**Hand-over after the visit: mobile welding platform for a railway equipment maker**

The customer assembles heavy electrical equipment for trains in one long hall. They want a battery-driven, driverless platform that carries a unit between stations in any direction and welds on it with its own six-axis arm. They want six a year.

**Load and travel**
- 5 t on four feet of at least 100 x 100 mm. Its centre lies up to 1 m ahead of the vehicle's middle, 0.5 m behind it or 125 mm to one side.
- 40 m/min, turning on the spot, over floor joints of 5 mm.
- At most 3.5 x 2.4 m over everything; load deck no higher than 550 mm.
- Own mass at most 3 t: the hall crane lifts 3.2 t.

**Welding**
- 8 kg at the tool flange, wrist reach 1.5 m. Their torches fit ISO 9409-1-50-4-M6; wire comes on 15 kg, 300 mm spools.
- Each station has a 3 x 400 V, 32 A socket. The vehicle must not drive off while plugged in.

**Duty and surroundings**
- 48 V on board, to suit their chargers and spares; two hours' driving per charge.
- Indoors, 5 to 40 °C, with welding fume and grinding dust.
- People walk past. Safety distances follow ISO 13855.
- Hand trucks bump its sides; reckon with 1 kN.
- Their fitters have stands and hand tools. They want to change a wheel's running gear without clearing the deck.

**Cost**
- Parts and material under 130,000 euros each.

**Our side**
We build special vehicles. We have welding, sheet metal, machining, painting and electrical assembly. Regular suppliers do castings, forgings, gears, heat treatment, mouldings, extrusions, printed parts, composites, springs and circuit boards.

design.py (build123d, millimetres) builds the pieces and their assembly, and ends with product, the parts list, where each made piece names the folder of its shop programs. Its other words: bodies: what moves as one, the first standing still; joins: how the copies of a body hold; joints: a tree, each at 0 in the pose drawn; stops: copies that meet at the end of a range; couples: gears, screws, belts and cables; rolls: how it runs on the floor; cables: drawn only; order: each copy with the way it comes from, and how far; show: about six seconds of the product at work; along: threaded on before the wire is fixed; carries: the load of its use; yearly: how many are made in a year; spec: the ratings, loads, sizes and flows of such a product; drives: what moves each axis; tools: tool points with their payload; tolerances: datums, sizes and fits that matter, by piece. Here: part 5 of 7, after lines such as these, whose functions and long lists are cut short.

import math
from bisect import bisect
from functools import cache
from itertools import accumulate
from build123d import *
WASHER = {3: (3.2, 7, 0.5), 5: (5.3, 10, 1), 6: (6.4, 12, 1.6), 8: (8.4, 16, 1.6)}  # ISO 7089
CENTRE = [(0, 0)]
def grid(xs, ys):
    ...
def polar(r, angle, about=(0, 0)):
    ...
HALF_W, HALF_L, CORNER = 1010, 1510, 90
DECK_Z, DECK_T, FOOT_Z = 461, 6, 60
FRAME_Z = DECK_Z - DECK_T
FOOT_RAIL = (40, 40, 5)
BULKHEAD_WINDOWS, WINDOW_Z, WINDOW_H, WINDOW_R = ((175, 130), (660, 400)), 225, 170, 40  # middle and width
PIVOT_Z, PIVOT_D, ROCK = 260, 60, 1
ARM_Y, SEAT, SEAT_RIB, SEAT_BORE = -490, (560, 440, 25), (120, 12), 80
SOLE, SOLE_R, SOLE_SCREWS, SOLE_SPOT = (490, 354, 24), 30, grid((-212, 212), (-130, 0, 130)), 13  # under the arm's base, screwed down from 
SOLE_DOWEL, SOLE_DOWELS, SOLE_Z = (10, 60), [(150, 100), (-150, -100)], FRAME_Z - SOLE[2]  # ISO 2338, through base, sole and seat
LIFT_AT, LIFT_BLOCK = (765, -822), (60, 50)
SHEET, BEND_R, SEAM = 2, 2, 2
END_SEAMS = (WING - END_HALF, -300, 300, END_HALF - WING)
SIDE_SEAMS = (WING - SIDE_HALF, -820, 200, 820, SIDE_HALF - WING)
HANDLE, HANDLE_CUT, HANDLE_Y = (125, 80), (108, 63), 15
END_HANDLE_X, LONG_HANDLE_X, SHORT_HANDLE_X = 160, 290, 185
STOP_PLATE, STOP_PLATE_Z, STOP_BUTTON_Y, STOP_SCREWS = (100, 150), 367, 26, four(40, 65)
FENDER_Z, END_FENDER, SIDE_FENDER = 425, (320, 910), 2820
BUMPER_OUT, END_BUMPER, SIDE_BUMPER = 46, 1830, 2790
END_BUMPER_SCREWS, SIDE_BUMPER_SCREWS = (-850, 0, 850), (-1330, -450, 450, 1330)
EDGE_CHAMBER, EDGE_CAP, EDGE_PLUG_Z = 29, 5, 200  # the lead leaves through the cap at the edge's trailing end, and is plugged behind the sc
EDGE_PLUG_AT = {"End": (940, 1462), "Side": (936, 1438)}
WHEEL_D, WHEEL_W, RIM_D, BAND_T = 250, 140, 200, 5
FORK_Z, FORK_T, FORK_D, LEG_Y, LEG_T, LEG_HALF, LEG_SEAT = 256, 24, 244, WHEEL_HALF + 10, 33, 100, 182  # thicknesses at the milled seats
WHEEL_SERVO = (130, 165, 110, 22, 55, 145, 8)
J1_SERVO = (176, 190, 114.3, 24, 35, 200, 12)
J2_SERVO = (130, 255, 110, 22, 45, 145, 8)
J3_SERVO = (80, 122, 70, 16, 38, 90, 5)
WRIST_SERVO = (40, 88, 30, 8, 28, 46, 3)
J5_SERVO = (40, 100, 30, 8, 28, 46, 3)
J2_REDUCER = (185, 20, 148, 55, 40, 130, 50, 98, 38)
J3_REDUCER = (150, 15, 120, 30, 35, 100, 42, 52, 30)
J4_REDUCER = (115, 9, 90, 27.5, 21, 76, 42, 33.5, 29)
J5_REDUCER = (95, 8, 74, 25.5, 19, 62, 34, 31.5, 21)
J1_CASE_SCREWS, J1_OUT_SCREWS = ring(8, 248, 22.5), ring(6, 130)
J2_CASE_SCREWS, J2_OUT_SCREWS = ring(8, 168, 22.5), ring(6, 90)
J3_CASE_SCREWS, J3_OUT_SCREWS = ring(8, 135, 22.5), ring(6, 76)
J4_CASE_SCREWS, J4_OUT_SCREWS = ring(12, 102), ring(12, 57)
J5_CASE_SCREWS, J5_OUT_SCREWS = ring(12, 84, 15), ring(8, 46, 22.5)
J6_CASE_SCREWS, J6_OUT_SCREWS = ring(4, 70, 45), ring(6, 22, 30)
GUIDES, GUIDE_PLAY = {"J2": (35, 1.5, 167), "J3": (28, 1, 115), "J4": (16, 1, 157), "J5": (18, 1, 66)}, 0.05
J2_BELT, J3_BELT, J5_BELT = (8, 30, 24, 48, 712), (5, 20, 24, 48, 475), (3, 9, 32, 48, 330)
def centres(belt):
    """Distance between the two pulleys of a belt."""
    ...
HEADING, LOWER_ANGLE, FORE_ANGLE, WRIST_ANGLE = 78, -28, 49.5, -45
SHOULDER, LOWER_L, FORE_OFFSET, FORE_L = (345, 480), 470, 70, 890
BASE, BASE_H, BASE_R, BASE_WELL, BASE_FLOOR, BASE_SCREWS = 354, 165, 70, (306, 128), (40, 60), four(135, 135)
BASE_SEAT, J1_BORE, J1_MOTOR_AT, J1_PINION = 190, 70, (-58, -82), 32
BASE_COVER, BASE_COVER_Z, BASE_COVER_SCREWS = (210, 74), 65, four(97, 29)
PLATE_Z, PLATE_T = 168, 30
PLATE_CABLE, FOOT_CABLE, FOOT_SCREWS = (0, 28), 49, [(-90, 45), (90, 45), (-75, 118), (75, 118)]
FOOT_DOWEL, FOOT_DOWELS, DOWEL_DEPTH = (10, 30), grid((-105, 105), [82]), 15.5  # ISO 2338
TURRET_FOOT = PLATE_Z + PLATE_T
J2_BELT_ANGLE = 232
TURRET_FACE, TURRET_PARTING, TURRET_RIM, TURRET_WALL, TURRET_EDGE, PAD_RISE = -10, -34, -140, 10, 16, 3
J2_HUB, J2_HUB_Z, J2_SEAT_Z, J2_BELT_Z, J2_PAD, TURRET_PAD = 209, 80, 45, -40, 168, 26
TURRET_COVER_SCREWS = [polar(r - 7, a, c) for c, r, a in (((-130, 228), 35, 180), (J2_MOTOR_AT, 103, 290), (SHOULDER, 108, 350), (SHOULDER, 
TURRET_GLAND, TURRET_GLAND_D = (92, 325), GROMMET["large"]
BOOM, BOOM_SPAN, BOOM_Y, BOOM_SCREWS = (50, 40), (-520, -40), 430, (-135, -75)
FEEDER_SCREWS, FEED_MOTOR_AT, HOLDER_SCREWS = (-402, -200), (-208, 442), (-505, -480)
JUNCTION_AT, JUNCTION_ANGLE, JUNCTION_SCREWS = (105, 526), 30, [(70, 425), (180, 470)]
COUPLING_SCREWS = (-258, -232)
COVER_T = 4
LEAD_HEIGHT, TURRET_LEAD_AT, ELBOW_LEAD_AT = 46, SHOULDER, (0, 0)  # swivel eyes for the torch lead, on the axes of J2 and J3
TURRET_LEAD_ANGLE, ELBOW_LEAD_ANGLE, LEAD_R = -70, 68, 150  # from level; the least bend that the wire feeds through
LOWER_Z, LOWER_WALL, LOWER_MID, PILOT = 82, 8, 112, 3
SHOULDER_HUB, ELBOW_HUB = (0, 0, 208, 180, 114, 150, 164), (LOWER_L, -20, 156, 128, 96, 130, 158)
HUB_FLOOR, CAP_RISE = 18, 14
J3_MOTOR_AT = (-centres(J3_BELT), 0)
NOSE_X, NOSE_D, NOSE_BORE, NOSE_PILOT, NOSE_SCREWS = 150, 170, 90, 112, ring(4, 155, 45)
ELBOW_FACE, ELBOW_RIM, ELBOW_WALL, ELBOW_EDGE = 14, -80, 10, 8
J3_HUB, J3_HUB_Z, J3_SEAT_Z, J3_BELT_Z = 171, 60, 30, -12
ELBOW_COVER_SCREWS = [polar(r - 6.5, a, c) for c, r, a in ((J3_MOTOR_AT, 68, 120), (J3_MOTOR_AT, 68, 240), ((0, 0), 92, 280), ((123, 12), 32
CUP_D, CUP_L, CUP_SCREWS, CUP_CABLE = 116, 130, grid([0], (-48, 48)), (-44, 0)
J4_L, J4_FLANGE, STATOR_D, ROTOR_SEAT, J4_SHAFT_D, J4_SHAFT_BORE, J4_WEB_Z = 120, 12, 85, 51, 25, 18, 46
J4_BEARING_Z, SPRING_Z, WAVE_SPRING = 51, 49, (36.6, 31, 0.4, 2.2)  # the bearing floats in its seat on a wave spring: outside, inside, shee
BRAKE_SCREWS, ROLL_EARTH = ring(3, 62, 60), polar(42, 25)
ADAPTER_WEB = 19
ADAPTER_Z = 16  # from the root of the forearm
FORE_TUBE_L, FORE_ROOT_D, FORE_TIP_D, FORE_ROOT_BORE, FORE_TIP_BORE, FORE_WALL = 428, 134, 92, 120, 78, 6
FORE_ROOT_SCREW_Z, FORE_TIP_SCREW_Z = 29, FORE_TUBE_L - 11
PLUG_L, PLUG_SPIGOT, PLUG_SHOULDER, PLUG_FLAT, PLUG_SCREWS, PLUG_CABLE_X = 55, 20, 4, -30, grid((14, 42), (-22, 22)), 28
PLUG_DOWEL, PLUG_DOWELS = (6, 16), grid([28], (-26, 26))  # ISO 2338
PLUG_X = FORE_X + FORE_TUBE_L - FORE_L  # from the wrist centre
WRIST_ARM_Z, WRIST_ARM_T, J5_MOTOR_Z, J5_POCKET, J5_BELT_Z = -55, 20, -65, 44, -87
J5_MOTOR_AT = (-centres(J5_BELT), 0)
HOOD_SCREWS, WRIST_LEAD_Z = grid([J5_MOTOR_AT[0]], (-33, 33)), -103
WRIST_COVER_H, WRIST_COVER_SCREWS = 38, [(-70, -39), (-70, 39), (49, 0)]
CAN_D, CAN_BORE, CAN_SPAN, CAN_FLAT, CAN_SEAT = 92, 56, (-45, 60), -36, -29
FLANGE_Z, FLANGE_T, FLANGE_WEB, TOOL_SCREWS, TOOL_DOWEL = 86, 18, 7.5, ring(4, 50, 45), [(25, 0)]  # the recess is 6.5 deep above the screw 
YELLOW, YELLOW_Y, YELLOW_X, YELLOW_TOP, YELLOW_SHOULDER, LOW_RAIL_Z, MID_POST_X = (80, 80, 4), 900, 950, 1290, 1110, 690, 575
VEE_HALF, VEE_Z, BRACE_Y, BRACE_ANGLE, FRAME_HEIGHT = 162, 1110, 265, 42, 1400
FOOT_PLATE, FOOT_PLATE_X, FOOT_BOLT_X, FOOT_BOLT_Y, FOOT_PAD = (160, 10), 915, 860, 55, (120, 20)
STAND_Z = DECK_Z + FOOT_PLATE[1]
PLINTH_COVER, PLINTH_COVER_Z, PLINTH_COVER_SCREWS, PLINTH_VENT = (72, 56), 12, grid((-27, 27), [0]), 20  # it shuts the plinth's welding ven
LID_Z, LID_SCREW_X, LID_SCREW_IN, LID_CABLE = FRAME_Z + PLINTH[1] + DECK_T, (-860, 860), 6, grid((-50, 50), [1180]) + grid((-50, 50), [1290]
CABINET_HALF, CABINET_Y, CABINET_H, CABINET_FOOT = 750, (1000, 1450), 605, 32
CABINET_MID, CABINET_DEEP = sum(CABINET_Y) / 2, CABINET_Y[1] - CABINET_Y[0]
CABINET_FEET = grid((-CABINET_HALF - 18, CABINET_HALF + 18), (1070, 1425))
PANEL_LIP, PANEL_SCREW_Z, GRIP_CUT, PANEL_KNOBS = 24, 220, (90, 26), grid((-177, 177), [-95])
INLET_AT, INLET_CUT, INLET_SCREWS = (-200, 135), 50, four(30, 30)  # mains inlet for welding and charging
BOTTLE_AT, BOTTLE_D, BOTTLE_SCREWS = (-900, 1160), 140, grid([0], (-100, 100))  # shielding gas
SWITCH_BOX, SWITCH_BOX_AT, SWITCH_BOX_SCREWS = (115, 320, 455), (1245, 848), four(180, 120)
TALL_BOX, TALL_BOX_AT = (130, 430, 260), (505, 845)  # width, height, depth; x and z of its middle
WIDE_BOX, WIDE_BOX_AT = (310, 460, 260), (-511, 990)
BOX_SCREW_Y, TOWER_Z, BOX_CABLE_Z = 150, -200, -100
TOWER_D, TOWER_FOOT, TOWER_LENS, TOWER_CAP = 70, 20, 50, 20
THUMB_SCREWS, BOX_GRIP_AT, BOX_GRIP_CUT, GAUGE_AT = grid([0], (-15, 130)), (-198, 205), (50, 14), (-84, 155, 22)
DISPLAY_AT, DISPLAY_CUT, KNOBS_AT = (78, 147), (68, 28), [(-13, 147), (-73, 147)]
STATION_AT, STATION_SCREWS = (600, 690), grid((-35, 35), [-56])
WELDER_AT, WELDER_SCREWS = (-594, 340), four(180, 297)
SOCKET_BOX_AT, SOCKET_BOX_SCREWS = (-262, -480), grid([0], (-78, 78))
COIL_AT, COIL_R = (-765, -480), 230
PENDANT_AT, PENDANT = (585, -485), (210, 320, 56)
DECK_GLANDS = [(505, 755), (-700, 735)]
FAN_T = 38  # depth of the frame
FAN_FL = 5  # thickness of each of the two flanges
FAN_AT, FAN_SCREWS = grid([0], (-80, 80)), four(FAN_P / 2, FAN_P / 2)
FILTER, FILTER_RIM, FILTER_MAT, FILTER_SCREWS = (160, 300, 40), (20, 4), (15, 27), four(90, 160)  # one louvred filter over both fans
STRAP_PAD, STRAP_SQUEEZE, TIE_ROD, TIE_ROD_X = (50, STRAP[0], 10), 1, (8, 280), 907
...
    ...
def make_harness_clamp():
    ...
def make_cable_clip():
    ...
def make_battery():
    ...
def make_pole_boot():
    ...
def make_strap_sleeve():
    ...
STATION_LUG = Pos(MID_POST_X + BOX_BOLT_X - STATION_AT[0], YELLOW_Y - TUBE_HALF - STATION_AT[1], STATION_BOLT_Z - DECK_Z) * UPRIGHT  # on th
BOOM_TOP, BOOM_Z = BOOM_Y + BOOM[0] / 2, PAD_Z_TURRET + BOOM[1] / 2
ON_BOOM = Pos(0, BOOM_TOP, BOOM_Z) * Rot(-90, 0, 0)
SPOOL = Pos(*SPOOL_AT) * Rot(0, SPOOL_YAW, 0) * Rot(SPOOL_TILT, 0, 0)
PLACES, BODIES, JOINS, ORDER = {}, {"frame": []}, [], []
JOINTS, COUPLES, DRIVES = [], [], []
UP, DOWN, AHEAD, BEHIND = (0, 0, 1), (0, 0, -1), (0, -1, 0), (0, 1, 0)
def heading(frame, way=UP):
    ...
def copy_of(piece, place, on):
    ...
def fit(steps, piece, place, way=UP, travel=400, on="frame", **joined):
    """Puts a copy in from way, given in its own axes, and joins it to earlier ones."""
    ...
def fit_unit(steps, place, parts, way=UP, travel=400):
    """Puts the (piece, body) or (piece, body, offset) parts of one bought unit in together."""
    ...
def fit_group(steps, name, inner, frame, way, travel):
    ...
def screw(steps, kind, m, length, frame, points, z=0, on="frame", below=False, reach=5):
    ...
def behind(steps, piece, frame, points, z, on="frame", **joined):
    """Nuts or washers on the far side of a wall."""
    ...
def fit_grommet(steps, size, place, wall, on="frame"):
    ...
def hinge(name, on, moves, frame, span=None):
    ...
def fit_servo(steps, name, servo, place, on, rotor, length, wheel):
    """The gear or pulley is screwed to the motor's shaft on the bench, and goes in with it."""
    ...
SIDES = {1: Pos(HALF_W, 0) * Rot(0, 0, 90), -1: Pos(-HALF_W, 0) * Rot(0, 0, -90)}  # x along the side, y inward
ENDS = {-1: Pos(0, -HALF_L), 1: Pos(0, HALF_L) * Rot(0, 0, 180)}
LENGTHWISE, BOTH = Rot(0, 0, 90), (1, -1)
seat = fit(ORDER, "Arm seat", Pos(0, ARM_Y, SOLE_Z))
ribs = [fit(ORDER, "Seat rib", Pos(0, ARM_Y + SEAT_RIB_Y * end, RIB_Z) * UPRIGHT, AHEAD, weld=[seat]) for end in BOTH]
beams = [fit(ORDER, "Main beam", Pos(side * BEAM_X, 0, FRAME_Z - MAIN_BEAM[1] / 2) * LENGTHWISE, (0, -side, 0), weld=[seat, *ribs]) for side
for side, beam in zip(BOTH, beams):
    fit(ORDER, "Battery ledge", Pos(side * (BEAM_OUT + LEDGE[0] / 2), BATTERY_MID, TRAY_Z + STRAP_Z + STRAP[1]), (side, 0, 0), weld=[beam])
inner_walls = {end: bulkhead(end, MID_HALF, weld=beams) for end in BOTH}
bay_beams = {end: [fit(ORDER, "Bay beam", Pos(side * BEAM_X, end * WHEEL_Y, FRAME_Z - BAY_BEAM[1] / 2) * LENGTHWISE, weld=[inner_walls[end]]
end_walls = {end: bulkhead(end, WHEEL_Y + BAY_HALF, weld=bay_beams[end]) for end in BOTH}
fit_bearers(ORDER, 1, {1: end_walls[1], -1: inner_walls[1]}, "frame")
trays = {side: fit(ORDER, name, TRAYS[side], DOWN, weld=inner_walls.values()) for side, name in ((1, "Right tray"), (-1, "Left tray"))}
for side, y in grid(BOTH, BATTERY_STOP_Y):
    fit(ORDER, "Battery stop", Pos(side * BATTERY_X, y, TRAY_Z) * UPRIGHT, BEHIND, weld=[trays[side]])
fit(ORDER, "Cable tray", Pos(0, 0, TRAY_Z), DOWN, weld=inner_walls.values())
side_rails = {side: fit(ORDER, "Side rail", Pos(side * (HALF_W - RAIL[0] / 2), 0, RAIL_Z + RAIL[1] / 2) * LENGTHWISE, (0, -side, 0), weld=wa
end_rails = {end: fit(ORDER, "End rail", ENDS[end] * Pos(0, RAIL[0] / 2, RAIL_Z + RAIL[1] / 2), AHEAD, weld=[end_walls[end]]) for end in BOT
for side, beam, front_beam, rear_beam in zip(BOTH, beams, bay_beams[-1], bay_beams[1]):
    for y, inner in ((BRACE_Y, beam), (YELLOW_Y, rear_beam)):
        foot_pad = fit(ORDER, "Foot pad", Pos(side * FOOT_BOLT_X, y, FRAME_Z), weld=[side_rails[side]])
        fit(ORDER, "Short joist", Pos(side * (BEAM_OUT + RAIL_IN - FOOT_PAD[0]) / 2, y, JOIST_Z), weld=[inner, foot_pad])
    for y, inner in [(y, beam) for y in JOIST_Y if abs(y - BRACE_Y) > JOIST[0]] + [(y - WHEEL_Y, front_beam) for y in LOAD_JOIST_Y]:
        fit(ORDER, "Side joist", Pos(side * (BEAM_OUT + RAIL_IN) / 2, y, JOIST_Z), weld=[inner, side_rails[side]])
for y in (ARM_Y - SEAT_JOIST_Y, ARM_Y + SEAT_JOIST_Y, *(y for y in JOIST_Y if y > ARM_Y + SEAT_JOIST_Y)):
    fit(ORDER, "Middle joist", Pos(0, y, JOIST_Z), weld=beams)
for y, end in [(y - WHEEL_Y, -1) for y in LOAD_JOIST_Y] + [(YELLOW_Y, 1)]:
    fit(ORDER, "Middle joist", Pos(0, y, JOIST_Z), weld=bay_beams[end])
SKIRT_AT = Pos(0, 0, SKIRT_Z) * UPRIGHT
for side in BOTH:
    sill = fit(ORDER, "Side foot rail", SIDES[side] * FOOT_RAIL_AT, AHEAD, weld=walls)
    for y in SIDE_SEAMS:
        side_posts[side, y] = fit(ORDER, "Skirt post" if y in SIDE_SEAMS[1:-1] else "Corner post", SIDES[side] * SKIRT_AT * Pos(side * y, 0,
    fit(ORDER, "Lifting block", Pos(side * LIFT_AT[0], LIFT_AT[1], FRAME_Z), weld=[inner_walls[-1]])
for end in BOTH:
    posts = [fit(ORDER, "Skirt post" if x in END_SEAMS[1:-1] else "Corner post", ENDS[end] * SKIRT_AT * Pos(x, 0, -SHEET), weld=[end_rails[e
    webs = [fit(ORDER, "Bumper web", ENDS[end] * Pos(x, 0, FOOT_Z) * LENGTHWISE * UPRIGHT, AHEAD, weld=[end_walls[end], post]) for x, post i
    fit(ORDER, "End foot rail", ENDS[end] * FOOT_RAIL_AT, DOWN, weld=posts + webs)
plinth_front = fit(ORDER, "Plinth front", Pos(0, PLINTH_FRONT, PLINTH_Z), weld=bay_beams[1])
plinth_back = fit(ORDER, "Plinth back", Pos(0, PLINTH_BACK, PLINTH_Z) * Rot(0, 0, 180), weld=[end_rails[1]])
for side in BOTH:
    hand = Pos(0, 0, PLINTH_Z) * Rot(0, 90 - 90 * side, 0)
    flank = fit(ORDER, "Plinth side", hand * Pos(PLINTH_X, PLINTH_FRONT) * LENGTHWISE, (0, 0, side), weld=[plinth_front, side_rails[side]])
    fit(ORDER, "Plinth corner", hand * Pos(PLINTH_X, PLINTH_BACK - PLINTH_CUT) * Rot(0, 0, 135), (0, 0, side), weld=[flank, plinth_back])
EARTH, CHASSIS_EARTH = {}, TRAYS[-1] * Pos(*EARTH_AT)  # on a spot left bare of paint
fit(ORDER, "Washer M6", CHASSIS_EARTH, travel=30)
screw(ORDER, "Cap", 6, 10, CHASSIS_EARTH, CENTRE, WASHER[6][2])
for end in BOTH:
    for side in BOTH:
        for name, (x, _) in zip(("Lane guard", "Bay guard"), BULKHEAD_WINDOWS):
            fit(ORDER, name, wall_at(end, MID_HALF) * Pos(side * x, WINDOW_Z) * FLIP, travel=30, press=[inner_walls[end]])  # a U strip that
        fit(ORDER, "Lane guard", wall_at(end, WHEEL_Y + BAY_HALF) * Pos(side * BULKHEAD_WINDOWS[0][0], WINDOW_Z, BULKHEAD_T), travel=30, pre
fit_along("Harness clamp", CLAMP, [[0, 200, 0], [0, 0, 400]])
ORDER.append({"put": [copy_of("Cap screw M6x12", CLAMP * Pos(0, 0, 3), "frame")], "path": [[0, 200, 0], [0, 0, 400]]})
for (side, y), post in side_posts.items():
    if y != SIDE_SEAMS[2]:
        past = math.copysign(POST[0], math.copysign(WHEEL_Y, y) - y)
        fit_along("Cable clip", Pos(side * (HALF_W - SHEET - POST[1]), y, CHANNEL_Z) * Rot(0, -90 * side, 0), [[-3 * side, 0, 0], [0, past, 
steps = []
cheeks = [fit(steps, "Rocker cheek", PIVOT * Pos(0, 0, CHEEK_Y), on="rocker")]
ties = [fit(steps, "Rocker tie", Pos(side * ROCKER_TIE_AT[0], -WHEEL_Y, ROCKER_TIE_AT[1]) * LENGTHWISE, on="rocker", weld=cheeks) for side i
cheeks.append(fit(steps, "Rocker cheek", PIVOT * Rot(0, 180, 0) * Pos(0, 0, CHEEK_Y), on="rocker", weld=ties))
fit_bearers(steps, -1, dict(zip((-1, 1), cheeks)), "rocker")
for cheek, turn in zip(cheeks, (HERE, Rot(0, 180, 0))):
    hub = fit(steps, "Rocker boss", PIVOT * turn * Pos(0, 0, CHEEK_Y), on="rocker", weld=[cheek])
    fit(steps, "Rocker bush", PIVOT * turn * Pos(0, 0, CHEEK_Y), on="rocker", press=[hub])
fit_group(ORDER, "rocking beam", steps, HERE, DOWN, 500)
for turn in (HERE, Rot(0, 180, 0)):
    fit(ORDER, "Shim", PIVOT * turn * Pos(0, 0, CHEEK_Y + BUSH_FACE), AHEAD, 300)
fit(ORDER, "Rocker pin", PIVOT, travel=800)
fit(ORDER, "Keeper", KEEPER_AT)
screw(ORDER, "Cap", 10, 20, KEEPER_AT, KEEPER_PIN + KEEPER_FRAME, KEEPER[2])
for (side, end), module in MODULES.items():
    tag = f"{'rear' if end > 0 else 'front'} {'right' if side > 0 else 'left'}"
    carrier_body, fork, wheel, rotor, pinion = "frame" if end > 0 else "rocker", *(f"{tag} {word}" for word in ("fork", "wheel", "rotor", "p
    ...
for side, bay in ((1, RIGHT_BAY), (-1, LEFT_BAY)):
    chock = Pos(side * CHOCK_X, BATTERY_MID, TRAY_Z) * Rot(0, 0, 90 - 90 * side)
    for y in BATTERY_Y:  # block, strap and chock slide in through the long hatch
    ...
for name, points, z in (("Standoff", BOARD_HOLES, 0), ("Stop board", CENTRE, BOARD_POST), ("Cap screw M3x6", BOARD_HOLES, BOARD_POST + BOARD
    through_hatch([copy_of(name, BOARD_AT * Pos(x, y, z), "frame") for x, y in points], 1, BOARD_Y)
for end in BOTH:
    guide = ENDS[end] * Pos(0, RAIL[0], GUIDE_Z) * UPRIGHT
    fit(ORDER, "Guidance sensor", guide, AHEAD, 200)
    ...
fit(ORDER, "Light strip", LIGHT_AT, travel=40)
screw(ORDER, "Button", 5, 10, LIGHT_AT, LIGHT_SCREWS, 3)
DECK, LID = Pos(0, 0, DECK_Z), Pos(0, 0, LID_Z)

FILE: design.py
def fit_deck(name, which, place, size="", ways=(), slide=0):
    steps, (_, sunk, _, nuts) = [], deck_plan(which)
    sheet = fit(steps, name, place)
    behind(steps, "Clinch nut M6", place, nuts, -DECK_T, press=[sheet])
    for x, y in ways:
        fit_grommet(steps, size, place * Pos(x, y), sheet)
    ORDER.append({"group": f"{which} tread plate", "steps": steps})
    ORDER.append({"put": [f"@{which} tread plate"], "path": [[0, 0, 20], [0, slide, 0]] * bool(slide) + [[0, 0, 900]]})
    screw(ORDER, "Sunk", 5, 12, place, sunk)


fit_deck("Right deck", "right", DECK, "medium", DECK_GLANDS[:1])
fit_deck("Left deck", "left", DECK, "medium", DECK_GLANDS[1:])
fit_deck("Rear deck", "rear", DECK)
fit_deck("Plinth lid", "lid", LID, "wide", LID_CABLE)
for side in BOTH:
    fit(ORDER, "Lifting plug", DECK * Pos(side * LIFT_AT[0], LIFT_AT[1]), travel=40)

# ---- rear enclosure
VENT_COVER = PLACES["Plinth front"][0] * PLINTH_FACE
fit(ORDER, "Plinth cover", VENT_COVER, travel=50)
screw(ORDER, "Button", 4, 8, VENT_COVER, PLINTH_COVER_SCREWS, SHEET)
for name, (size, x) in CABINET_UNITS.items():
    fit(ORDER, name, LID * Pos(x, CABINET_MID))
    screw(ORDER, "Cap", 6, 16, LID * Pos(x, CABINET_MID), lugs(size), 4)
CABINET = LID * Pos(0, CABINET_MID)
steps = []
shell = fit(steps, "Cabinet shell", CABINET)
INLET, EARTH["shell"] = CABINET * CABINET_SIDES[0] * Pos(*INLET_AT), CABINET * CABINET_SIDES[1] * Pos(-120, -180, -SHEET) * FLIP
fit(steps, "Earth stud", EARTH["shell"], travel=30, weld=[shell])
behind(steps, "Clinch nut M4", INLET, INLET_SCREWS, -SHEET, press=[shell])
fit(steps, "Mains inlet", INLET, travel=60)
screw(steps, "Button", 4, 10, INLET, INLET_SCREWS, 4)
SWITCH_AT = Pos(CABINET_HALF, *SWITCH_BOX_AT) * ALONG_X
fit_unit(steps, SWITCH_AT, [("Switch box", "frame"), ("Switch knob", "frame", Pos(-15, 20, SWITCH_BOX[0]))])
screw(steps, "Cap", 6, 12, SWITCH_AT, SWITCH_BOX_SCREWS, -SHEET, below=True)
FANS = [CABINET * CABINET_SIDES[0] * Pos(x, y, -SHEET - FAN_T) * LENGTHWISE for x, y in FAN_AT]
for k, place in enumerate(FANS, 1):
    fit_unit(steps, place, [("Fan frame", "frame"), ("Fan rotor", f"fan {k}"), ("Fan leads", "frame")], DOWN, 60)
    for x, y in FAN_SCREWS:
        fit(steps, "Nyloc nut M4", place * Pos(x, y, FAN_T - FAN_FL) * FLIP, (0, -math.copysign(1, y), 0), 60)
    screw(steps, "Button", 4, 16, place, FAN_SCREWS, FAN_T + SHEET)
    hinge(f"fan {k}", "frame", f"fan {k}", place)
INTAKE = CABINET * CABINET_SIDES[0]
behind(steps, "Clinch nut M4", INTAKE, FILTER_SCREWS, -SHEET, press=[shell])
fit_unit(steps, INTAKE, [("Filter hood", "frame"), ("Filter mat", "frame")], travel=60)
screw(steps, "Button", 4, 10, INTAKE, FILTER_SCREWS, FILTER_RIM[1])
for name, end in (("Cabinet front", -1), ("Cabinet back", 1)):
    face, bench = CABINET * Rot(0, 0, 90 + 90 * end) * Pos(0, -CABINET_DEEP / 2, CABINET_H / 2) * UPRIGHT, []
    panel, EARTH[name] = fit(bench, name, face), face * Pos(-680 * end, 120, -SHEET) * FLIP
    fit(bench, "Earth stud", EARTH[name], travel=30, weld=[panel])
    for side in CABINET_SIDES:
        behind(bench, "Clinch nut M4", CABINET * side, [p for p in PANEL_SCREWS if p[1] * end > 0], -2 * SHEET, press=[panel])
    fit(bench, "Panel seal", face, DOWN, 40, glue=[panel])
    fit(bench, "Cabinet grip", face * Rot(0, 0, 90), travel=40, snap=[panel])
    for x, y in PANEL_KNOBS if end < 0 else ():
        behind(bench, "Clinch nut M6", face, [(x, y)], -SHEET, press=[panel])
        fit(bench, "Panel knob", face * Pos(x, y), travel=20)
    fit_group(steps, name.lower(), bench, face, UP, 100)
for side in CABINET_SIDES:
    screw(steps, "Button", 4, 8, CABINET * side, PANEL_SCREWS)
fit_group(ORDER, "enclosure", steps, HERE, UP, 700)
screw(ORDER, "Cap", 6, 12, LID, CABINET_FEET, SHEET)
BOTTLE = LID * Pos(*BOTTLE_AT)
holder = fit(ORDER, "Cylinder holder", BOTTLE)
screw(ORDER, "Cap", 6, 16, BOTTLE, BOTTLE_SCREWS, 4)
fit(ORDER, "Gas cylinder", BOTTLE, rests=[holder])

# ---- yellow lifting frame (MAG welds), and what hangs on it
YELLOW_AT = Pos(0, YELLOW_Y) * UPRIGHT
steps = []
top = fit(steps, "Frame beam", YELLOW_AT * Pos(0, BEAM_Z) * Rot(0, 0, 180))
fit(steps, "Lifting lug", YELLOW_AT * Pos(0, YELLOW_TOP), BEHIND, weld=[top])
vee = [fit(steps, "Frame vee strut", YELLOW_AT * hand * Pos(VEE_HALF, VEE_Z) * Rot(0, 0, 60), weld=[top]) for hand in (HERE, Rot(0, 180, 0))]
fit(steps, "Frame vee bar", YELLOW_AT * Pos(0, VEE_Z), AHEAD, weld=vee)
uprights = [fit(steps, "Frame mid post", YELLOW_AT * Pos(side * MID_POST_X, 0) * LENGTHWISE, weld=[top]) for side in BOTH]
low_rail = fit(steps, "Frame low rail", YELLOW_AT * Pos(0, LOW_RAIL_Z), AHEAD, weld=uprights)
for side in BOTH:
    hand = YELLOW_AT * Rot(0, 90 - 90 * side, 0)
    knee = fit(steps, "Frame knee", hand * Pos(YELLOW_X, KNEE_Z) * Rot(0, 0, 135), weld=[top])
    post = fit(steps, "Frame post", hand * Pos(YELLOW_X, STAND_Z) * LENGTHWISE, weld=[knee, low_rail])
    brace = fit(steps, "Frame brace", Pos(side * YELLOW_X, BRACE_Y, STAND_Z) * LENGTHWISE * UPRIGHT * Rot(0, 0, BRACE_ANGLE), weld=[post])
    for y, leg in ((YELLOW_Y, post), (BRACE_Y, brace)):
        fit(steps, "Frame foot", DECK * Pos(side * FOOT_PLATE_X, y) * Rot(0, 0, 90 - 90 * side), DOWN, weld=[leg])
fit_group(ORDER, "lifting frame", steps, HERE, UP, 900)
screw(ORDER, "Cap", 16, 35, DECK, FOOT_BOLTS + mirrored(FOOT_BOLTS, -1), FOOT_PLATE[1])
for k, place in enumerate(PLACES["Frame brace"], 1):
    fit(ORDER, "Vent plug", place * BRACE_TOP, travel=20, press=[f"Frame brace-{k}"])

STATION = DECK * Pos(*STATION_AT)
fit_unit(ORDER, STATION, [(f"Station {word}", "frame") for word in ("stand", "motor", "cutter", "sensor", "tank")], travel=1000)
screw(ORDER, "Cap", 6, 20, STATION, STATION_SCREWS, 8)
screw(ORDER, "Cap", 6, 12, STATION * STATION_LUG, CENTRE, 6)


def fit_button(steps, place, parts):
    fit_unit(steps, place, parts, travel=40)
    fit(steps, "Contact block", place, DOWN, 30)


BOXES = {}
for name, size, at in (("Tall box", TALL_BOX, TALL_BOX_AT), ("Wide box", WIDE_BOX, WIDE_BOX_AT)):
    box = BOXES[name] = Pos(at[0], YELLOW_Y - TUBE_HALF, at[1]) * Rot(0, 0, 180) * UPRIGHT
    steps = []
    case = fit(steps, f"{name} body", box)
    for side, screws in box_screws(size):
        behind(steps, "Clinch nut M4", box * side, screws, -2 * SHEET, press=[case])
    fit_grommet(steps, "medium", box * Pos(0, -size[1] / 2, BOX_CABLE_Z) * UPRIGHT, case)
    fit_group(ORDER, f"{name} case", steps, box, DOWN, 400)
    (x, low), (_, high), *others = box_bolts(at)
    screw(ORDER, "Cap", 6, 10, box, others, -SHEET, below=True)
    fit(ORDER, "Terminal rail", box * Pos(x, (low + high) / 2, -SHEET) * FLIP)
    screw(ORDER, "Cap", 6, 10, box, box_bolts(at)[:2], -SHEET - 2, below=True)
    steps = []
    if size is TALL_BOX:
        tower = box * Pos(0, size[1] / 2, TOWER_Z) * Rot(-90, 0, 0)
        fit_button(ORDER, tower, [("Tower foot", "frame"), *((f"Tower {tier}", "frame", Pos(0, 0, TOWER_FOOT + TOWER_LENS * k)) for k, tier in enumerate(("green lens", "amber lens", "red lens", "cap")))])
    cover = fit(steps, f"{name} cover", box)
    if size is WIDE_BOX:
        fit(steps, "Display", box * Pos(*DISPLAY_AT, -size[2]) * FLIP, travel=40, snap=[cover])
        for x, y in KNOBS_AT:
            fit_button(steps, box * Pos(x, y, -size[2]) * FLIP, [("Selector knob", "frame")])
        fit(steps, "Box grip", box * box_sides(size)[0] * Pos(*BOX_GRIP_AT), travel=40, snap=[cover])
        fit_unit(steps, box * box_sides(size)[0], [("Air unit", "frame"), ("Air gauge", "frame", Pos(*GAUGE_AT) * Rot(0, -90, 0))])
        screw(steps, "Button", 5, 10, box * box_sides(size)[0], AIR_SCREWS, -SHEET, below=True)
    fit_group(ORDER, f"{name} front", steps, box, DOWN, 400)
    for side, screws in box_screws(size):
        names = [copy_of("Thumb screw" if screws is THUMB_SCREWS else "Button screw M4x8", box * side * Pos(x, y), "frame") for x, y in screws]
        ORDER.append({"put": names, "path": [heading(box * side, (0, 0, 140)), [0, 0, 700]]})  # with a hex key, behind the station

WELDER = DECK * Pos(*WELDER_AT)
welder = [copy_of(name, WELDER, "frame") for name in ("Cooling unit", "Welding source", "Welder mat", "Welder panel")]
ORDER.append({"put": welder, "path": [[0, 0, 10], [0, -400, 0], [0, 0, 900]]})
screw(ORDER, "Cap", 6, 16, WELDER, WELDER_SCREWS, 4)

# ---- arm
FOOT = DECK * Pos(0, ARM_Y)
ARM = FOOT * Rot(0, 0, HEADING)
TURRET = ARM * UPRIGHT
LOWER = TURRET * Pos(*SHOULDER) * Rot(0, 0, LOWER_ANGLE)
ELBOW = LOWER * Pos(LOWER_L, 0) * Rot(0, 0, FORE_ANGLE - LOWER_ANGLE)
ROLL = ELBOW * NOSE
WRIST = ELBOW * Pos(FORE_L, FORE_OFFSET)
HAND = WRIST * Rot(0, 0, WRIST_ANGLE) * ALONG_X

steps = []
turret = fit(steps, "Turret", TURRET, on="turret")
for x, y in FOOT_DOWELS:
    fit(steps, "Dowel 10x30", ARM * Pos(x, y, TURRET_FOOT - FOOT_DOWEL[1] / 2), DOWN, 30, "turret")
fit(steps, "Turret plate", ARM * Pos(0, 0, PLATE_Z), DOWN, on="turret")
screw(steps, "Cap", 10, 35, ARM, FOOT_SCREWS, PLATE_Z + 11, "turret", below=True)
J1_MOTOR = ARM * Pos(*J1_MOTOR_AT, TURRET_FOOT) * Rot(0, 180, 0)
j1_case, _ = fit_unit(steps, ARM, [("J1 reducer case", "turret"), ("J1 reducer shaft", "frame", Rot(0, 0, -HEADING))], DOWN)
screw(steps, "Cap", 8, 35, ARM, J1_CASE_SCREWS, 148, "turret", below=True)
fit(steps, "Arm base", FOOT, DOWN)
screw(steps, "Cap", 12, 40, FOOT, J1_OUT_SCREWS, BASE_FLOOR[0] + 2, below=True)
fit(steps, "Base cover", FOOT * BASE_SIDE, travel=50)
screw(steps, "Button", 4, 8, FOOT * BASE_SIDE, BASE_COVER_SCREWS, SHEET)
bench = []
sole = fit(bench, "Arm sole", Pos(0, ARM_Y, SOLE_Z))
fit_grommet(bench, "wide", Pos(0, ARM_Y, FRAME_Z), sole)
for x, y in SOLE_DOWELS:
    fit(bench, "Dowel 10x60", Pos(x, ARM_Y + y, SOLE_Z + (SOLE[2] - SOLE_DOWEL[1]) / 2), travel=60, press=[sole])
fit_group(steps, "sole", bench, HERE, DOWN, 100)
screw(steps, "Cap", 16, 55, Pos(0, ARM_Y), BASE_SCREWS, SOLE_Z, below=True)
fit_group(ORDER, "turret and base", steps, HERE, UP, 900)
screw(ORDER, "Cap", 12, 30, Pos(0, ARM_Y), SOLE_SCREWS, FRAME_Z - SOLE_SPOT)
fit_deck("Arm deck", "arm", DECK, slide=400)
fit_deck("Middle deck", "middle", DECK, slide=-500)
fit(ORDER, "Socket box", DECK * Pos(*SOCKET_BOX_AT))
screw(ORDER, "Cap", 6, 16, DECK * Pos(*SOCKET_BOX_AT), SOCKET_BOX_SCREWS, 4)

fit_grommet(ORDER, "large", TURRET * Pos(*TURRET_GLAND, TURRET_FACE), turret, "turret")
*j1_motor, j1_gear = fit_servo(ORDER, "J1 servo", J1_SERVO, J1_MOTOR, "turret", "J1 rotor", 40, "J1 reducer gear")
COUPLES.append({"follows": "J1 rotor", "drive": "J1", "ratio": -120, "between": [j1_gear, j1_case], "unit": True})


def fit_reducer(steps, name, size, place, on, moves, m, length, screws, ratio, output_turn=HERE):
    _, output, shaft = fit_unit(steps, place, [(f"{name} reducer case", on), (f"{name} reducer output", moves, output_turn), (f"{name} reducer input", f"{name} input")], travel=200)
    screw(steps, "Cap", m, length, place, screws, size[1], on)
    hinge(f"{name} input", on, f"{name} input", place)
    COUPLES.append({"follows": f"{name} input", "drive": name, "ratio": ratio, "between": [shaft, output], "unit": True})


def fit_belt_drive(steps, name, servo, reducer, frame, on, motor_at, heights, length):
    """The motor beside a reducer on frame's axis, and the belt between them. heights: reducer seat, motor seat, far side of that wall, belt."""
    (seat_z, motor_z, wall_z, belt_z), m = heights, servo[6]
    *motor, pinion = fit_servo(steps, f"{name} servo", servo, frame * Pos(*motor_at, motor_z) * FLIP, on, f"{name} rotor", length, f"{name} motor pulley")
    behind(steps, f"Washer M{m}", frame, motor_screws(servo, motor_at), wall_z, on)
    behind(steps, f"Nyloc nut M{m}", frame, motor_screws(servo, motor_at), wall_z - WASHER[m][2], on)
    wheel = fit(steps, f"{name} reducer pulley", frame * Pos(0, 0, seat_z), DOWN, 150, f"{name} input")
    screw(steps, "Cap", 3, 8, frame, input_screws(reducer), seat_z - reducer[7] - 3, f"{name} input", below=True)
    band = copy_of(f"{name} belt", frame * Pos(0, 0, belt_z) * Rot(0, 0, math.degrees(math.atan2(motor_at[1], motor_at[0]))), on)
    steps.append({"put": [band], "in_place": "wound"})  # an endless belt, slid on slack and tensioned by sliding the motor; its teeth aren't drawn
    COUPLES.append({"follows": f"{name} rotor", "drive": f"{name} input", "between": [pinion, wheel], "belt": band})
    hinge(f"{name} rotor", on, f"{name} rotor", frame * Pos(*motor_at, motor_z + 30))
    return motor


def fit_guide(steps, axis, place, on, link, way=UP):
    bench, length = [], GUIDES[axis][2]
    guide_ = fit(bench, f"{axis} guide tube", place, on=on, glue=[link])
    for mouth in (place, place * Pos(0, 0, -length) * FLIP):
        fit(bench, f"{axis} tube bush", mouth, travel=20, on=on, press=[guide_])
    fit_group(steps, f"{axis} guide", bench, place, way, length + 30)


def fit_cover(steps, name, rim, on, lead_at, angle):
    bench = []
    cover = fit(bench, name, rim, on=on)
    fit(bench, "Clinch nut M6", rim * Pos(*lead_at), travel=15, on=on, press=[cover])
    fit(bench, "Lead holder", rim * Pos(*lead_at, -COVER_T) * Rot(0, 0, angle) * FLIP, travel=20, on=on)
    fit_group(steps, name.lower(), bench, rim, DOWN, 100)


J2 = TURRET * Pos(*SHOULDER)
fit_reducer(ORDER, "J2", J2_REDUCER, J2 * Pos(0, 0, J2_SEAT_Z), "turret", "lower arm", 8, 35, J2_CASE_SCREWS, -50, Rot(0, 0, LOWER_ANGLE))
j2_motor = fit_belt_drive(ORDER, "J2", J2_SERVO, J2_REDUCER, J2, "turret", polar(centres(J2_BELT), J2_BELT_ANGLE), (J2_SEAT_Z, PAD_Z_TURRET, TURRET_FLOOR, J2_BELT_Z), 40)
fit_cover(ORDER, "Turret cover", TURRET * Pos(0, 0, TURRET_RIM), "turret", TURRET_LEAD_AT, TURRET_LEAD_ANGLE)
screw(ORDER, "Cap", 5, 12, TURRET, TURRET_COVER_SCREWS, TURRET_RIM - COVER_T, "turret", below=True)
fit(ORDER, "Junction box", TURRET, on="turret", travel=200)
screw(ORDER, "Cap", 8, 16, TURRET, JUNCTION_SCREWS, PAD_Z_TURRET + 4, "turret")
fit(ORDER, "Spool boom", TURRET * Pos(0, BOOM_Y, BOOM_Z), on="turret")
screw(ORDER, "Cap", 8, 55, TURRET, grid(BOOM_SCREWS, [BOOM_Y]), PAD_Z_TURRET + BOOM[1], "turret")
fit_unit(ORDER, TURRET, [(name, "turret") for name in ("Coupling bracket", "Water sockets", "Gas coupling")], DOWN, 60)
screw(ORDER, "Cap", 6, 16, TURRET, grid(COUPLING_SCREWS, [BOOM_Y]), PAD_Z_TURRET - 4, "turret", below=True)
fit_unit(ORDER, TURRET, [(name, "turret") for name in ("Feeder", "Feeder motor", "Feeder cap", "Feeder knob", "Feeder inlet")], BEHIND)
screw(ORDER, "Cap", 6, 16, TURRET * ON_BOOM, grid(FEEDER_SCREWS, [0]), 4, "turret")
fit_unit(ORDER, TURRET, [("Spool holder", "turret"), ("Spool cover", "turret", SPOOL), ("Wire spool", "turret", SPOOL)], (-1, 0, 0))
screw(ORDER, "Cap", 6, 16, TURRET * ON_BOOM, grid(HOLDER_SCREWS, [0]), 4, "turret")

LOWER_AT = LOWER * Pos(0, 0, LOWER_Z)
lower_arm = fit(ORDER, "Lower arm", LOWER_AT, on="lower arm")
screw(ORDER, "Cap", 10, 35, LOWER_AT, J2_OUT_SCREWS, PILOT + HUB_FLOOR - 2, "lower arm")

steps = []  # the J4 drive, built on the bench
roll_shaft = fit(steps, "Roll shaft", ROLL, on="J4 input")
roll_rotor = fit(steps, "Roll rotor", ROLL, DOWN, on="J4 input", glue=[roll_shaft])
J4_SEAT = ROLL * Pos(0, 0, J4_L)
_, roll_output, roll_input = fit_unit(steps, J4_SEAT, [("J4 reducer case", "elbow"), ("J4 reducer output", "forearm"), ("J4 reducer input", "J4 input")])
screw(steps, "Cap", 3, 30, ROLL, input_screws(J4_REDUCER), 62, "J4 input", below=True)
_, inner_ring = fit_unit(steps, ROLL * Pos(0, 0, J4_BEARING_Z), [("Roll bearing outer ring", "elbow"), ("Roll bearing inner ring", "J4 input")], DOWN)  # warmed, it slips on
ORDER.append({"group": "roll rotor", "steps": steps})
steps = []
housing = fit(steps, "Roll housing", ROLL, on="elbow")
fit(steps, "Wave spring", ROLL * Pos(0, 0, SPRING_Z), on="elbow")
roll_stator = fit(steps, "Roll stator", ROLL, on="elbow", glue=[housing])
steps.append({"put": ["@roll rotor"], "from": heading(ROLL), "travel": 200})
screw(steps, "Cap", 4, 16, J4_SEAT, J4_CASE_SCREWS, J4_REDUCER[1], "elbow")
brake, disc = fit_unit(steps, ROLL, [("Roll brake", "elbow"), ("Roll brake disc", "J4 input")], DOWN)
screw(steps, "Cap", 4, 35, ROLL, BRAKE_SCREWS, 18, "elbow", below=True)
screw(steps, "Cap", 4, 6, ROLL, [ROLL_EARTH], J4_WEB_Z, "elbow", below=True, reach=60)  # earth wire
reader, code_ring = fit_unit(steps, ROLL, [("Roll encoder reader", "elbow"), ("Roll encoder ring", "J4 input")], DOWN)
ORDER.append({"group": "roll drive", "steps": steps})
# the reducer locates the shaft, and the bearing floats with it; hub, code ring and reader are bonded with retaining compound
JOINS += [[inner_ring, roll_shaft, "press"], [disc, roll_shaft, "glue"], [code_ring, roll_shaft, "glue"], [reader, brake, "glue"]]
hinge("J4 input", "elbow", "J4 input", J4_SEAT)
COUPLES.append({"follows": "J4 input", "drive": "J4", "ratio": -80, "between": [roll_input, roll_output], "unit": True})

steps = []
fit(steps, "Elbow housing", ELBOW, on="elbow")
fit_reducer(steps, "J3", J3_REDUCER, ELBOW * Pos(0, 0, J3_SEAT_Z), "elbow", "lower arm", 6, 25, J3_CASE_SCREWS, -80, Rot(0, 0, LOWER_ANGLE - FORE_ANGLE))
j3_motor = fit_belt_drive(steps, "J3", J3_SERVO, J3_REDUCER, ELBOW, "elbow", J3_MOTOR_AT, (J3_SEAT_Z, PAD_Z_ELBOW, ELBOW_FLOOR, J3_BELT_Z), 30)
CUP, cup_steps = ELBOW * Pos(*J3_MOTOR_AT, PAD_Z_ELBOW), []
cup = fit(cup_steps, "Motor cup", CUP, on="elbow")
for x, y in CUP_SCREWS:
    fit(cup_steps, "Insert M4x8", CUP * Pos(x, y) * FLIP, UP, 20, "elbow", press=[cup])  # knurled and set in hot; drawn plain
fit_group(steps, "motor cup", cup_steps, CUP, UP, 200)

screw(steps, "Cap", 4, 25, ELBOW * Pos(*J3_MOTOR_AT), CUP_SCREWS, ELBOW_FLOOR, "elbow", below=True)
fit(steps, "Elbow lead plug", ELBOW * Pos(*J3_MOTOR_AT) * Pos(*CUP_CABLE, ELBOW_FLOOR - 42), DOWN, 60, "elbow")
fit_cover(steps, "Elbow cover", ELBOW * Pos(0, 0, ELBOW_RIM), "elbow", ELBOW_LEAD_AT, ELBOW_LEAD_ANGLE - FORE_ANGLE)
screw(steps, "Cap", 4, 12, ELBOW, ELBOW_COVER_SCREWS, ELBOW_RIM - COVER_T, "elbow", below=True)
steps.append({"put": ["@roll drive"], "from": heading(ROLL), "travel": 100})
screw(steps, "Cap", 8, 25, ROLL, NOSE_SCREWS, J4_FLANGE, "elbow")
fit_group(ORDER, "elbow", steps, ELBOW, DOWN, 150)
screw(ORDER, "Cap", 8, 30, LOWER_AT * Pos(LOWER_L, 0), J3_OUT_SCREWS, ELBOW_HUB[1] + PILOT + HUB_FLOOR - 2, "lower arm")
for axis, name, hub in (("J2", "Shoulder cap", SHOULDER_HUB), ("J3", "Elbow cap", ELBOW_HUB)):
    fit_guide(ORDER, axis, LOWER_AT * Pos(hub[0], 0, hub[1] + PILOT + HUB_FLOOR), "lower arm", lower_arm)
    fit(ORDER, "Harness plug", LOWER_AT * Pos(hub[0], 0, 30), on="lower arm", travel=200)  # parted, it passes the guide tube and frees the belt
    fit(ORDER, name, LOWER_AT * Pos(hub[0], 0, hub[6]), on="lower arm", travel=100)
    screw(ORDER, "Cap", 4, 10, LOWER_AT * Pos(hub[0], 0, hub[6]), cap_screws(hub), 4, "lower arm")

FOREARM = ROLL * Pos(0, 0, J4_L + 2)
adapter = fit(ORDER, "Forearm adapter", FOREARM * Pos(0, 0, ADAPTER_Z), on="forearm")
screw(ORDER, "Cap", 4, 25, FOREARM, J4_OUT_SCREWS, ADAPTER_Z + ADAPTER_WEB, "forearm")
fit_guide(ORDER, "J4", FOREARM * Pos(0, 0, ADAPTER_Z + ADAPTER_WEB), "forearm", adapter)
fit(ORDER, "Forearm", FOREARM, on="forearm")
for frame in radial(FORE_ROOT_SCREW_Z):
    screw(ORDER, "Sunk", 5, 16, FOREARM * frame, CENTRE, FORE_ROOT_D / 2, "forearm")
fit(ORDER, "Wrist plug", FOREARM * Pos(0, 0, FORE_TUBE_L), on="forearm")
for frame in radial(FORE_TIP_SCREW_Z):
    screw(ORDER, "Sunk", 5, 16, FOREARM * frame, CENTRE, FORE_TIP_D / 2, "forearm")
for x, y in PLUG_DOWELS:
    fit(ORDER, "Dowel 6x16", WRIST * Pos(PLUG_X + x, y, PLUG_FLAT - PLUG_DOWEL[1] / 2), DOWN, 30, "forearm")
J5_LEAD = (10, 4)  # across the forearm, beside the lead of J6
fit(ORDER, "Wrist lead plug", WRIST * Pos(PLUG_X - 15, *J5_LEAD) * ALONG_X, UP, 100, "forearm")

steps = []  # the wrist
J6_MOTOR = HAND * Pos(0, 0, CAN_SPAN[1] - 9) * Rot(0, 0, 180)
_, j6_output = fit_unit(steps, HAND, [("J6 reducer case", "wrist"), ("J6 reducer output", "flange")])
*j6_motor, j6_gear = fit_servo(steps, "Wrist servo", WRIST_SERVO, J6_MOTOR, "wrist", "J6 rotor", 12, "J6 reducer gear")
COUPLES.append({"follows": "J6 rotor", "drive": "J6", "ratio": -80, "between": [j6_gear, j6_output], "unit": True})
ORDER.append({"group": "flange drive", "steps": steps})
steps = []
fit(steps, "Wrist arm", WRIST, on="forearm")
fit_reducer(steps, "J5", J5_REDUCER, WRIST * Pos(0, 0, WRIST_ARM_Z), "forearm", "wrist", 3, 16, J5_CASE_SCREWS, -80, Rot(0, 0, WRIST_ANGLE))
j5_motor = fit_belt_drive(steps, "J5", J5_SERVO, J5_REDUCER, WRIST, "forearm", J5_MOTOR_AT, (WRIST_ARM_Z, J5_MOTOR_Z, WRIST_BACK, J5_BELT_Z), 20)
can = fit(steps, "Wrist can", HAND, (-1, 0, 0), on="wrist")
screw(steps, "Cap", 4, 16, HAND * PLUG_SIDE, J5_OUT_SCREWS, CAN_SEAT, "wrist")
steps.append({"put": ["@flange drive"], "from": heading(HAND), "travel": 150})
screw(steps, "Cap", 4, 16, HAND, J6_CASE_SCREWS, CAN_SPAN[1] + 8, "wrist")
fit_guide(steps, "J5", WRIST * Pos(0, 0, -CAN_BORE / 2), "wrist", can, DOWN)  # over the lead of J6, which is drawn through the can's side as the motor goes in
fit(steps, "Tool flange", HAND * Pos(0, 0, FLANGE_Z), on="flange")
screw(steps, "Cap", 4, 16, HAND, J6_OUT_SCREWS, FLANGE_Z + FLANGE_WEB, "flange")
fit_group(ORDER, "wrist", steps, WRIST, DOWN, 200)
screw(ORDER, "Cap", 6, 45, WRIST * Pos(PLUG_X, 0), PLUG_SCREWS, WRIST_BACK + 10, "forearm", below=True)
fit(ORDER, "Wrist hood", WRIST * Pos(0, 0, WRIST_ARM_Z), travel=120, on="forearm")
screw(ORDER, "Cap", 4, 12, WRIST, HOOD_SCREWS, WRIST_ARM_Z + 4, "forearm")
fit(ORDER, "Wrist lead plug", WRIST * Pos(-70, 0, WRIST_LEAD_Z) * ALONG_X, (1, 0, 0), 50, "forearm")
fit(ORDER, "Wrist cover", WRIST * Pos(0, 0, WRIST_BACK), DOWN, 100, "forearm")
screw(ORDER, "Cap", 4, 12, WRIST, WRIST_COVER_SCREWS, WRIST_BACK - 4, "forearm", below=True)
TOOL = HAND * Pos(0, 0, FLANGE_Z + FLANGE_T)
fit_unit(ORDER, TOOL, [("Torch mount", "flange"), ("Torch neck", "flange")], travel=60)
screw(ORDER, "Cap", 6, 20, TOOL, TOOL_SCREWS, 8, "flange")

# Each range is the joint's own; the controller's safe zones, which keep the arm off deck, frame and cables, are left out
hinge("J1", "frame", "turret", ARM * Pos(0, 0, 110), [-180, 180])
hinge("J1 rotor", "turret", "J1 rotor", J1_MOTOR * Pos(0, 0, -60))
hinge("J2", "turret", "lower arm", J2 * Pos(0, 0, J2_SEAT_Z), [-65 - LOWER_ANGLE, 170 - LOWER_ANGLE])  # 155 ahead of upright, 80 behind
hinge("J3", "lower arm", "elbow", ELBOW * Pos(0, 0, J3_SEAT_Z), [-241, 5])
hinge("J4", "elbow", "forearm", J4_SEAT, [-150, 150])
hinge("J5", "forearm", "wrist", WRIST * Pos(0, 0, WRIST_ARM_Z), [-135 - WRIST_ANGLE, 90 - WRIST_ANGLE])
hinge("J6", "wrist", "flange", HAND * Pos(0, 0, FLANGE_Z - 8), [-210, 210])
hinge("J6 rotor", "wrist", "J6 rotor", J6_MOTOR * Pos(0, 0, -30))
# torque: the motor's, times belt and reducer, at 80 % (cycloidal) or 70 % (strain wave), capped by the reducer's rating; J5's seals take 0.33 N m of its 0.72
DRIVES += [{"joint": joint, "by": list(by), "rated": rated, "peak": peak, "speed": speed, "brake": True} for joint, by, rated, peak, speed in (
    ("J1", j1_motor, 900, 2200, 150), ("J2", j2_motor, 490, 1220, 180), ("J3", j3_motor, 265, 660, 165),
    ("J4", (roll_stator, roll_rotor), 63, 137, 340), ("J5", j5_motor, 26, 74, 300), ("J6", j6_motor, 17, 43, 450))]

# ---- skirts, corners, fenders, bumpers, pendant
def fit_skirt(name, face, seams, handle_x=0):
    panel = fit(ORDER, name, face, travel=100)
    screw(ORDER, "Button", 6, 12, face, skirt_screws(seams))
    for x in (-handle_x, handle_x) if handle_x else ():
        fit(ORDER, "Handle", face * Pos(x, HANDLE_Y), travel=60, snap=[panel])


def fit_bumper(word, edge, length, screws, way):
    """The edge comes from the scanner corner, which lies along way, with its lead trailing."""
    place = edge * Pos(0, 0, FOOT_Z + FOOT_RAIL[1] / 2) * UPRIGHT
    rail = fit(ORDER, f"{word} carrier", place, travel=100)
    screw(ORDER, "Button", 5, 10, place, grid(screws, [0]), 3)
    fit(ORDER, f"{word} safety edge", place, (way, 0, 0), length + 20, press=[rail])  # its foot is drawn into the C rail, whose lips hold it


for end in BOTH:
    for name, seams, handle_x in zip(("End skirt", "End hatch", "End skirt"), zip(END_SEAMS, END_SEAMS[1:]), (0, END_HANDLE_X, 0)):
        fit_skirt(name, ENDS[end] * SKIRT_AT * Pos(sum(seams) / 2, 0), seams, handle_x)
    for side in BOTH:
        fit(ORDER, "End fender", ENDS[end] * Pos(side * sum(END_FENDER) / 2, 0, FENDER_Z) * UPRIGHT, travel=100, glue=[end_rails[end]])
    fit_bumper("End", ENDS[end], END_BUMPER, END_BUMPER_SCREWS, -1)
for side in BOTH:
    for name, seams, handle_x in zip(("Side skirt", "Long hatch" if side > 0 else "Switch hatch", "Short hatch", "Side skirt"), zip(SIDE_SEAMS, SIDE_SEAMS[1:]), (0, LONG_HANDLE_X, SHORT_HANDLE_X, 0)):
        fit_skirt(name, SIDES[side] * SKIRT_AT * Pos(side * sum(seams) / 2, 0), seams, handle_x)
    fit(ORDER, "Side fender", SIDES[side] * Pos(0, 0, FENDER_Z) * UPRIGHT, travel=100, glue=[side_rails[side]])
    fit_bumper("Side", SIDES[side], SIDE_BUMPER, SIDE_BUMPER_SCREWS, 1)
for side, (x, y) in grid(BOTH, EDGE_PLUG_AT.values()):
    fit(ORDER, "Edge plug", Pos(side * x, side * y, EDGE_PLUG_Z) * Rot(0, 0, 135 - 90 * side), (1, 0, 0), 150)
for k in range(4):
    side, end = ((1, -1), (1, 1), (-1, 1), (-1, -1))[k]
    corner = Pos(side * (HALF_W - CORNER / 2), end * (HALF_L - CORNER / 2)) * Rot(0, 0, 45 + 90 * k) * UPRIGHT
    steps = []
    cover = fit(steps, "Scanner corner" if k % 2 else "Stop corner", corner)
    if k % 2:
        fit_button(steps, corner * Pos(0, STOP_PLATE_Z), [("Back-off key", "frame")])
    else:
        behind(steps, "Clinch nut M4", corner, shifted(STOP_SCREWS, 0, STOP_PLATE_Z), -SHEET, press=[cover])
        face = corner * Pos(0, STOP_PLATE_Z, SHEET)
        fit(steps, "Stop plate", face)
        screw(steps, "Button", 4, 8, face, STOP_SCREWS)
        fit_button(steps, face * Pos(0, STOP_BUTTON_Y), [("Stop collar", "frame"), ("Stop mushroom", "frame")])
        fit_button(steps, face * Pos(0, -STOP_BUTTON_Y), [("Reset button", "frame")])
    fit_group(ORDER, f"corner {k + 1}", steps, corner, UP, 150)
    for wing in WINGS:
        screw(ORDER, "Button", 6, 12, corner * wing, WING_SCREWS)
pendant = fit_unit(ORDER, DECK * Pos(*PENDANT_AT), [("Pendant", "frame"), ("Pendant screen", "frame"), ("Pendant stop", "frame", Pos(-60, 118, PENDANT[2] - 14)),
                                                    ("Pendant key", "frame", Pos(50, 125, PENDANT[2]))], travel=100)[0]
JOINS.append([pendant, "Right deck-1", "rests"])
fit(ORDER, "Work clamp", DECK * Pos(*COIL_AT), travel=100, rests=["Left deck-1"])  # inside the coil


def placed(piece, part):
    return [place * part for place in PLACES[piece]]


if __name__ == "__main__":
    assembly = Compound(children=[
        *placed("Arm seat", make_arm_seat()),  # Arm seat
        *placed("Seat rib", make_seat_rib()),  # Seat rib
        *placed("Main beam", make_main_beam()),  # Main beam
        *placed("Battery ledge", make_battery_ledge()),  # Battery ledge
        *placed("Bulkhead", make_bulkhead()),  # Bulkhead
        *placed("Bay beam", make_bay_beam()),  # Bay beam
        *placed("Rear wheel pad", make_rear_wheel_pad()),  # Rear wheel pad
        *placed("Pad bearer", make_pad_bearer()),  # Pad bearer
        *placed("Right tray", make_right_tray()),  # Right tray
        *placed("Left tray", make_left_tray()),  # Left tray
        *placed("Battery stop", make_battery_stop()),  # Battery stop
        *placed("Cable tray", make_cable_tray()),  # Cable tray
        *placed("Side rail", make_side_rail()),  # Side rail
        *placed("End rail", make_end_rail()),  # End rail
        *placed("Side joist", make_side_joist()),  # Side joist
        *placed("Short joist", make_short_joist()),  # Short joist
        *placed("Middle joist", make_middle_joist()),  # Middle joist
        *placed("Side foot rail", make_side_foot_rail()),  # Side foot rail
        *placed("Skirt post", make_skirt_post()),  # Skirt post
        *placed("Corner post", make_corner_post()),  # Corner post
        *placed("Lifting block", make_lifting_block()),  # Lifting block
        *placed("Foot pad", make_foot_pad()),  # Foot pad
        *placed("Bumper web", make_bumper_web()),  # Bumper web
        *placed("End foot rail", make_end_foot_rail()),  # End foot rail
        *placed("Plinth front", make_plinth_front()),  # Plinth front
        *placed("Plinth cover", make_plinth_cover()),  # Plinth cover
        *placed("Plinth back", make_plinth_back()),  # Plinth back
        *placed("Plinth side", make_plinth_side()),  # Plinth side
        *placed("Plinth corner", make_plinth_corner()),  # Plinth corner
        *placed("Washer M6", make_washer(6)),  # Washer M6
        *placed("Lane guard", make_window_guard(BULKHEAD_WINDOWS[0][1])),  # Lane guard
        *placed("Bay guard", make_window_guard(BULKHEAD_WINDOWS[1][1])),  # Bay guard
        *placed("Harness clamp", make_harness_clamp()),  # Harness clamp
        *placed("Cable clip", make_cable_clip()),  # Cable clip
        *placed("Rocker cheek", make_rocker_cheek()),  # Rocker cheek
        *placed("Rocker tie", make_rocker_tie()),  # Rocker tie
        *placed("Front wheel pad", make_front_wheel_pad()),  # Front wheel pad
        *placed("Rocker boss", make_rocker_boss()),  # Rocker boss
        *placed("Rocker bush", make_rocker_bush()),  # Rocker bush
        *placed("Shim", make_ring(75, PIVOT_D + 0.1, 0, 1)),  # Shim
        *placed("Rocker pin", make_rocker_pin()),  # Rocker pin
        *placed("Keeper", make_keeper()),  # Keeper
        *placed("Fork plate", make_fork_plate()),  # Fork plate
        *placed("Fork leg", make_fork_leg()),  # Fork leg
        *placed("Hub reducer case", make_hub_reducer_case()),  # Hub reducer case
        *placed("Hub reducer output", make_hub_reducer_output()),  # Hub reducer output
        *placed("Wheel servo stator", make_servo_stator(WHEEL_SERVO)),  # Wheel servo stator
        *placed("Wheel servo rotor", make_servo_rotor(WHEEL_SERVO)),  # Wheel servo rotor
        *placed("Wheel servo brake", make_servo_brake(WHEEL_SERVO)),  # Wheel servo brake
        *placed("Wheel servo encoder", make_servo_encoder(WHEEL_SERVO)),  # Wheel servo encoder
        *placed("Hub reducer sun", make_input_gear(34, WHEEL_SERVO, LEG_Y + LEG_T - 10)),  # Hub reducer sun
        *placed("Wheel rim", make_wheel_rim()),  # Wheel rim
        *placed("Tyre", make_tyre()),  # Tyre
        *placed("Tyre band", make_ring(RIM_D + 2 * BAND_T, RIM_D, -WHEEL_W / 2, WHEEL_W / 2)),  # Tyre band
        *placed("Ring gear", make_ring_gear()),  # Ring gear
        *placed("Slewing outer ring", make_slewing_outer_ring()),  # Slewing outer ring
        *placed("Slewing inner ring", make_slewing_inner_ring()),  # Slewing inner ring

        *placed("Centring ring", make_centring_ring()),  # Centring ring
        *placed("Steering bracket", make_steering_bracket()),  # Steering bracket
        *placed("Steering gearhead", make_steering_gearhead()),  # Steering gearhead
        *placed("Steering servo", make_steering_servo()),  # Steering servo
        *placed("Steering shaft", make_steering_shaft()),  # Steering shaft
        *placed("Pinion", make_pinion()),  # Pinion
        *placed("Pinion washer", make_pinion_washer()),  # Pinion washer
        *placed("Steering pillar", make_steering_pillar()),  # Steering pillar
        *placed("Wheel cable clamp", make_wheel_cable_clamp()),  # Wheel cable clamp
        *placed("Limit switch", make_limit_switch()),  # Limit switch
        *placed("Lock nut", make_lock_nut()),  # Lock nut
        *placed("Module plug", make_module_plug()),  # Module plug
        *placed("Battery", make_battery()),  # Battery
        *placed("Battery strap", make_battery_strap()),  # Battery strap
        *placed("Strap sleeve", make_strap_sleeve()),  # Strap sleeve
        *placed("Strap pad", make_strap_pad()),  # Strap pad
        *placed("Pole boot", make_pole_boot()),  # Pole boot
        *placed("Tie rod M8x280", make_tie_rod(*TIE_ROD)),  # Tie rod M8x280
        *placed("Hex nut M8", make_hex_nut(8)),  # Hex nut M8
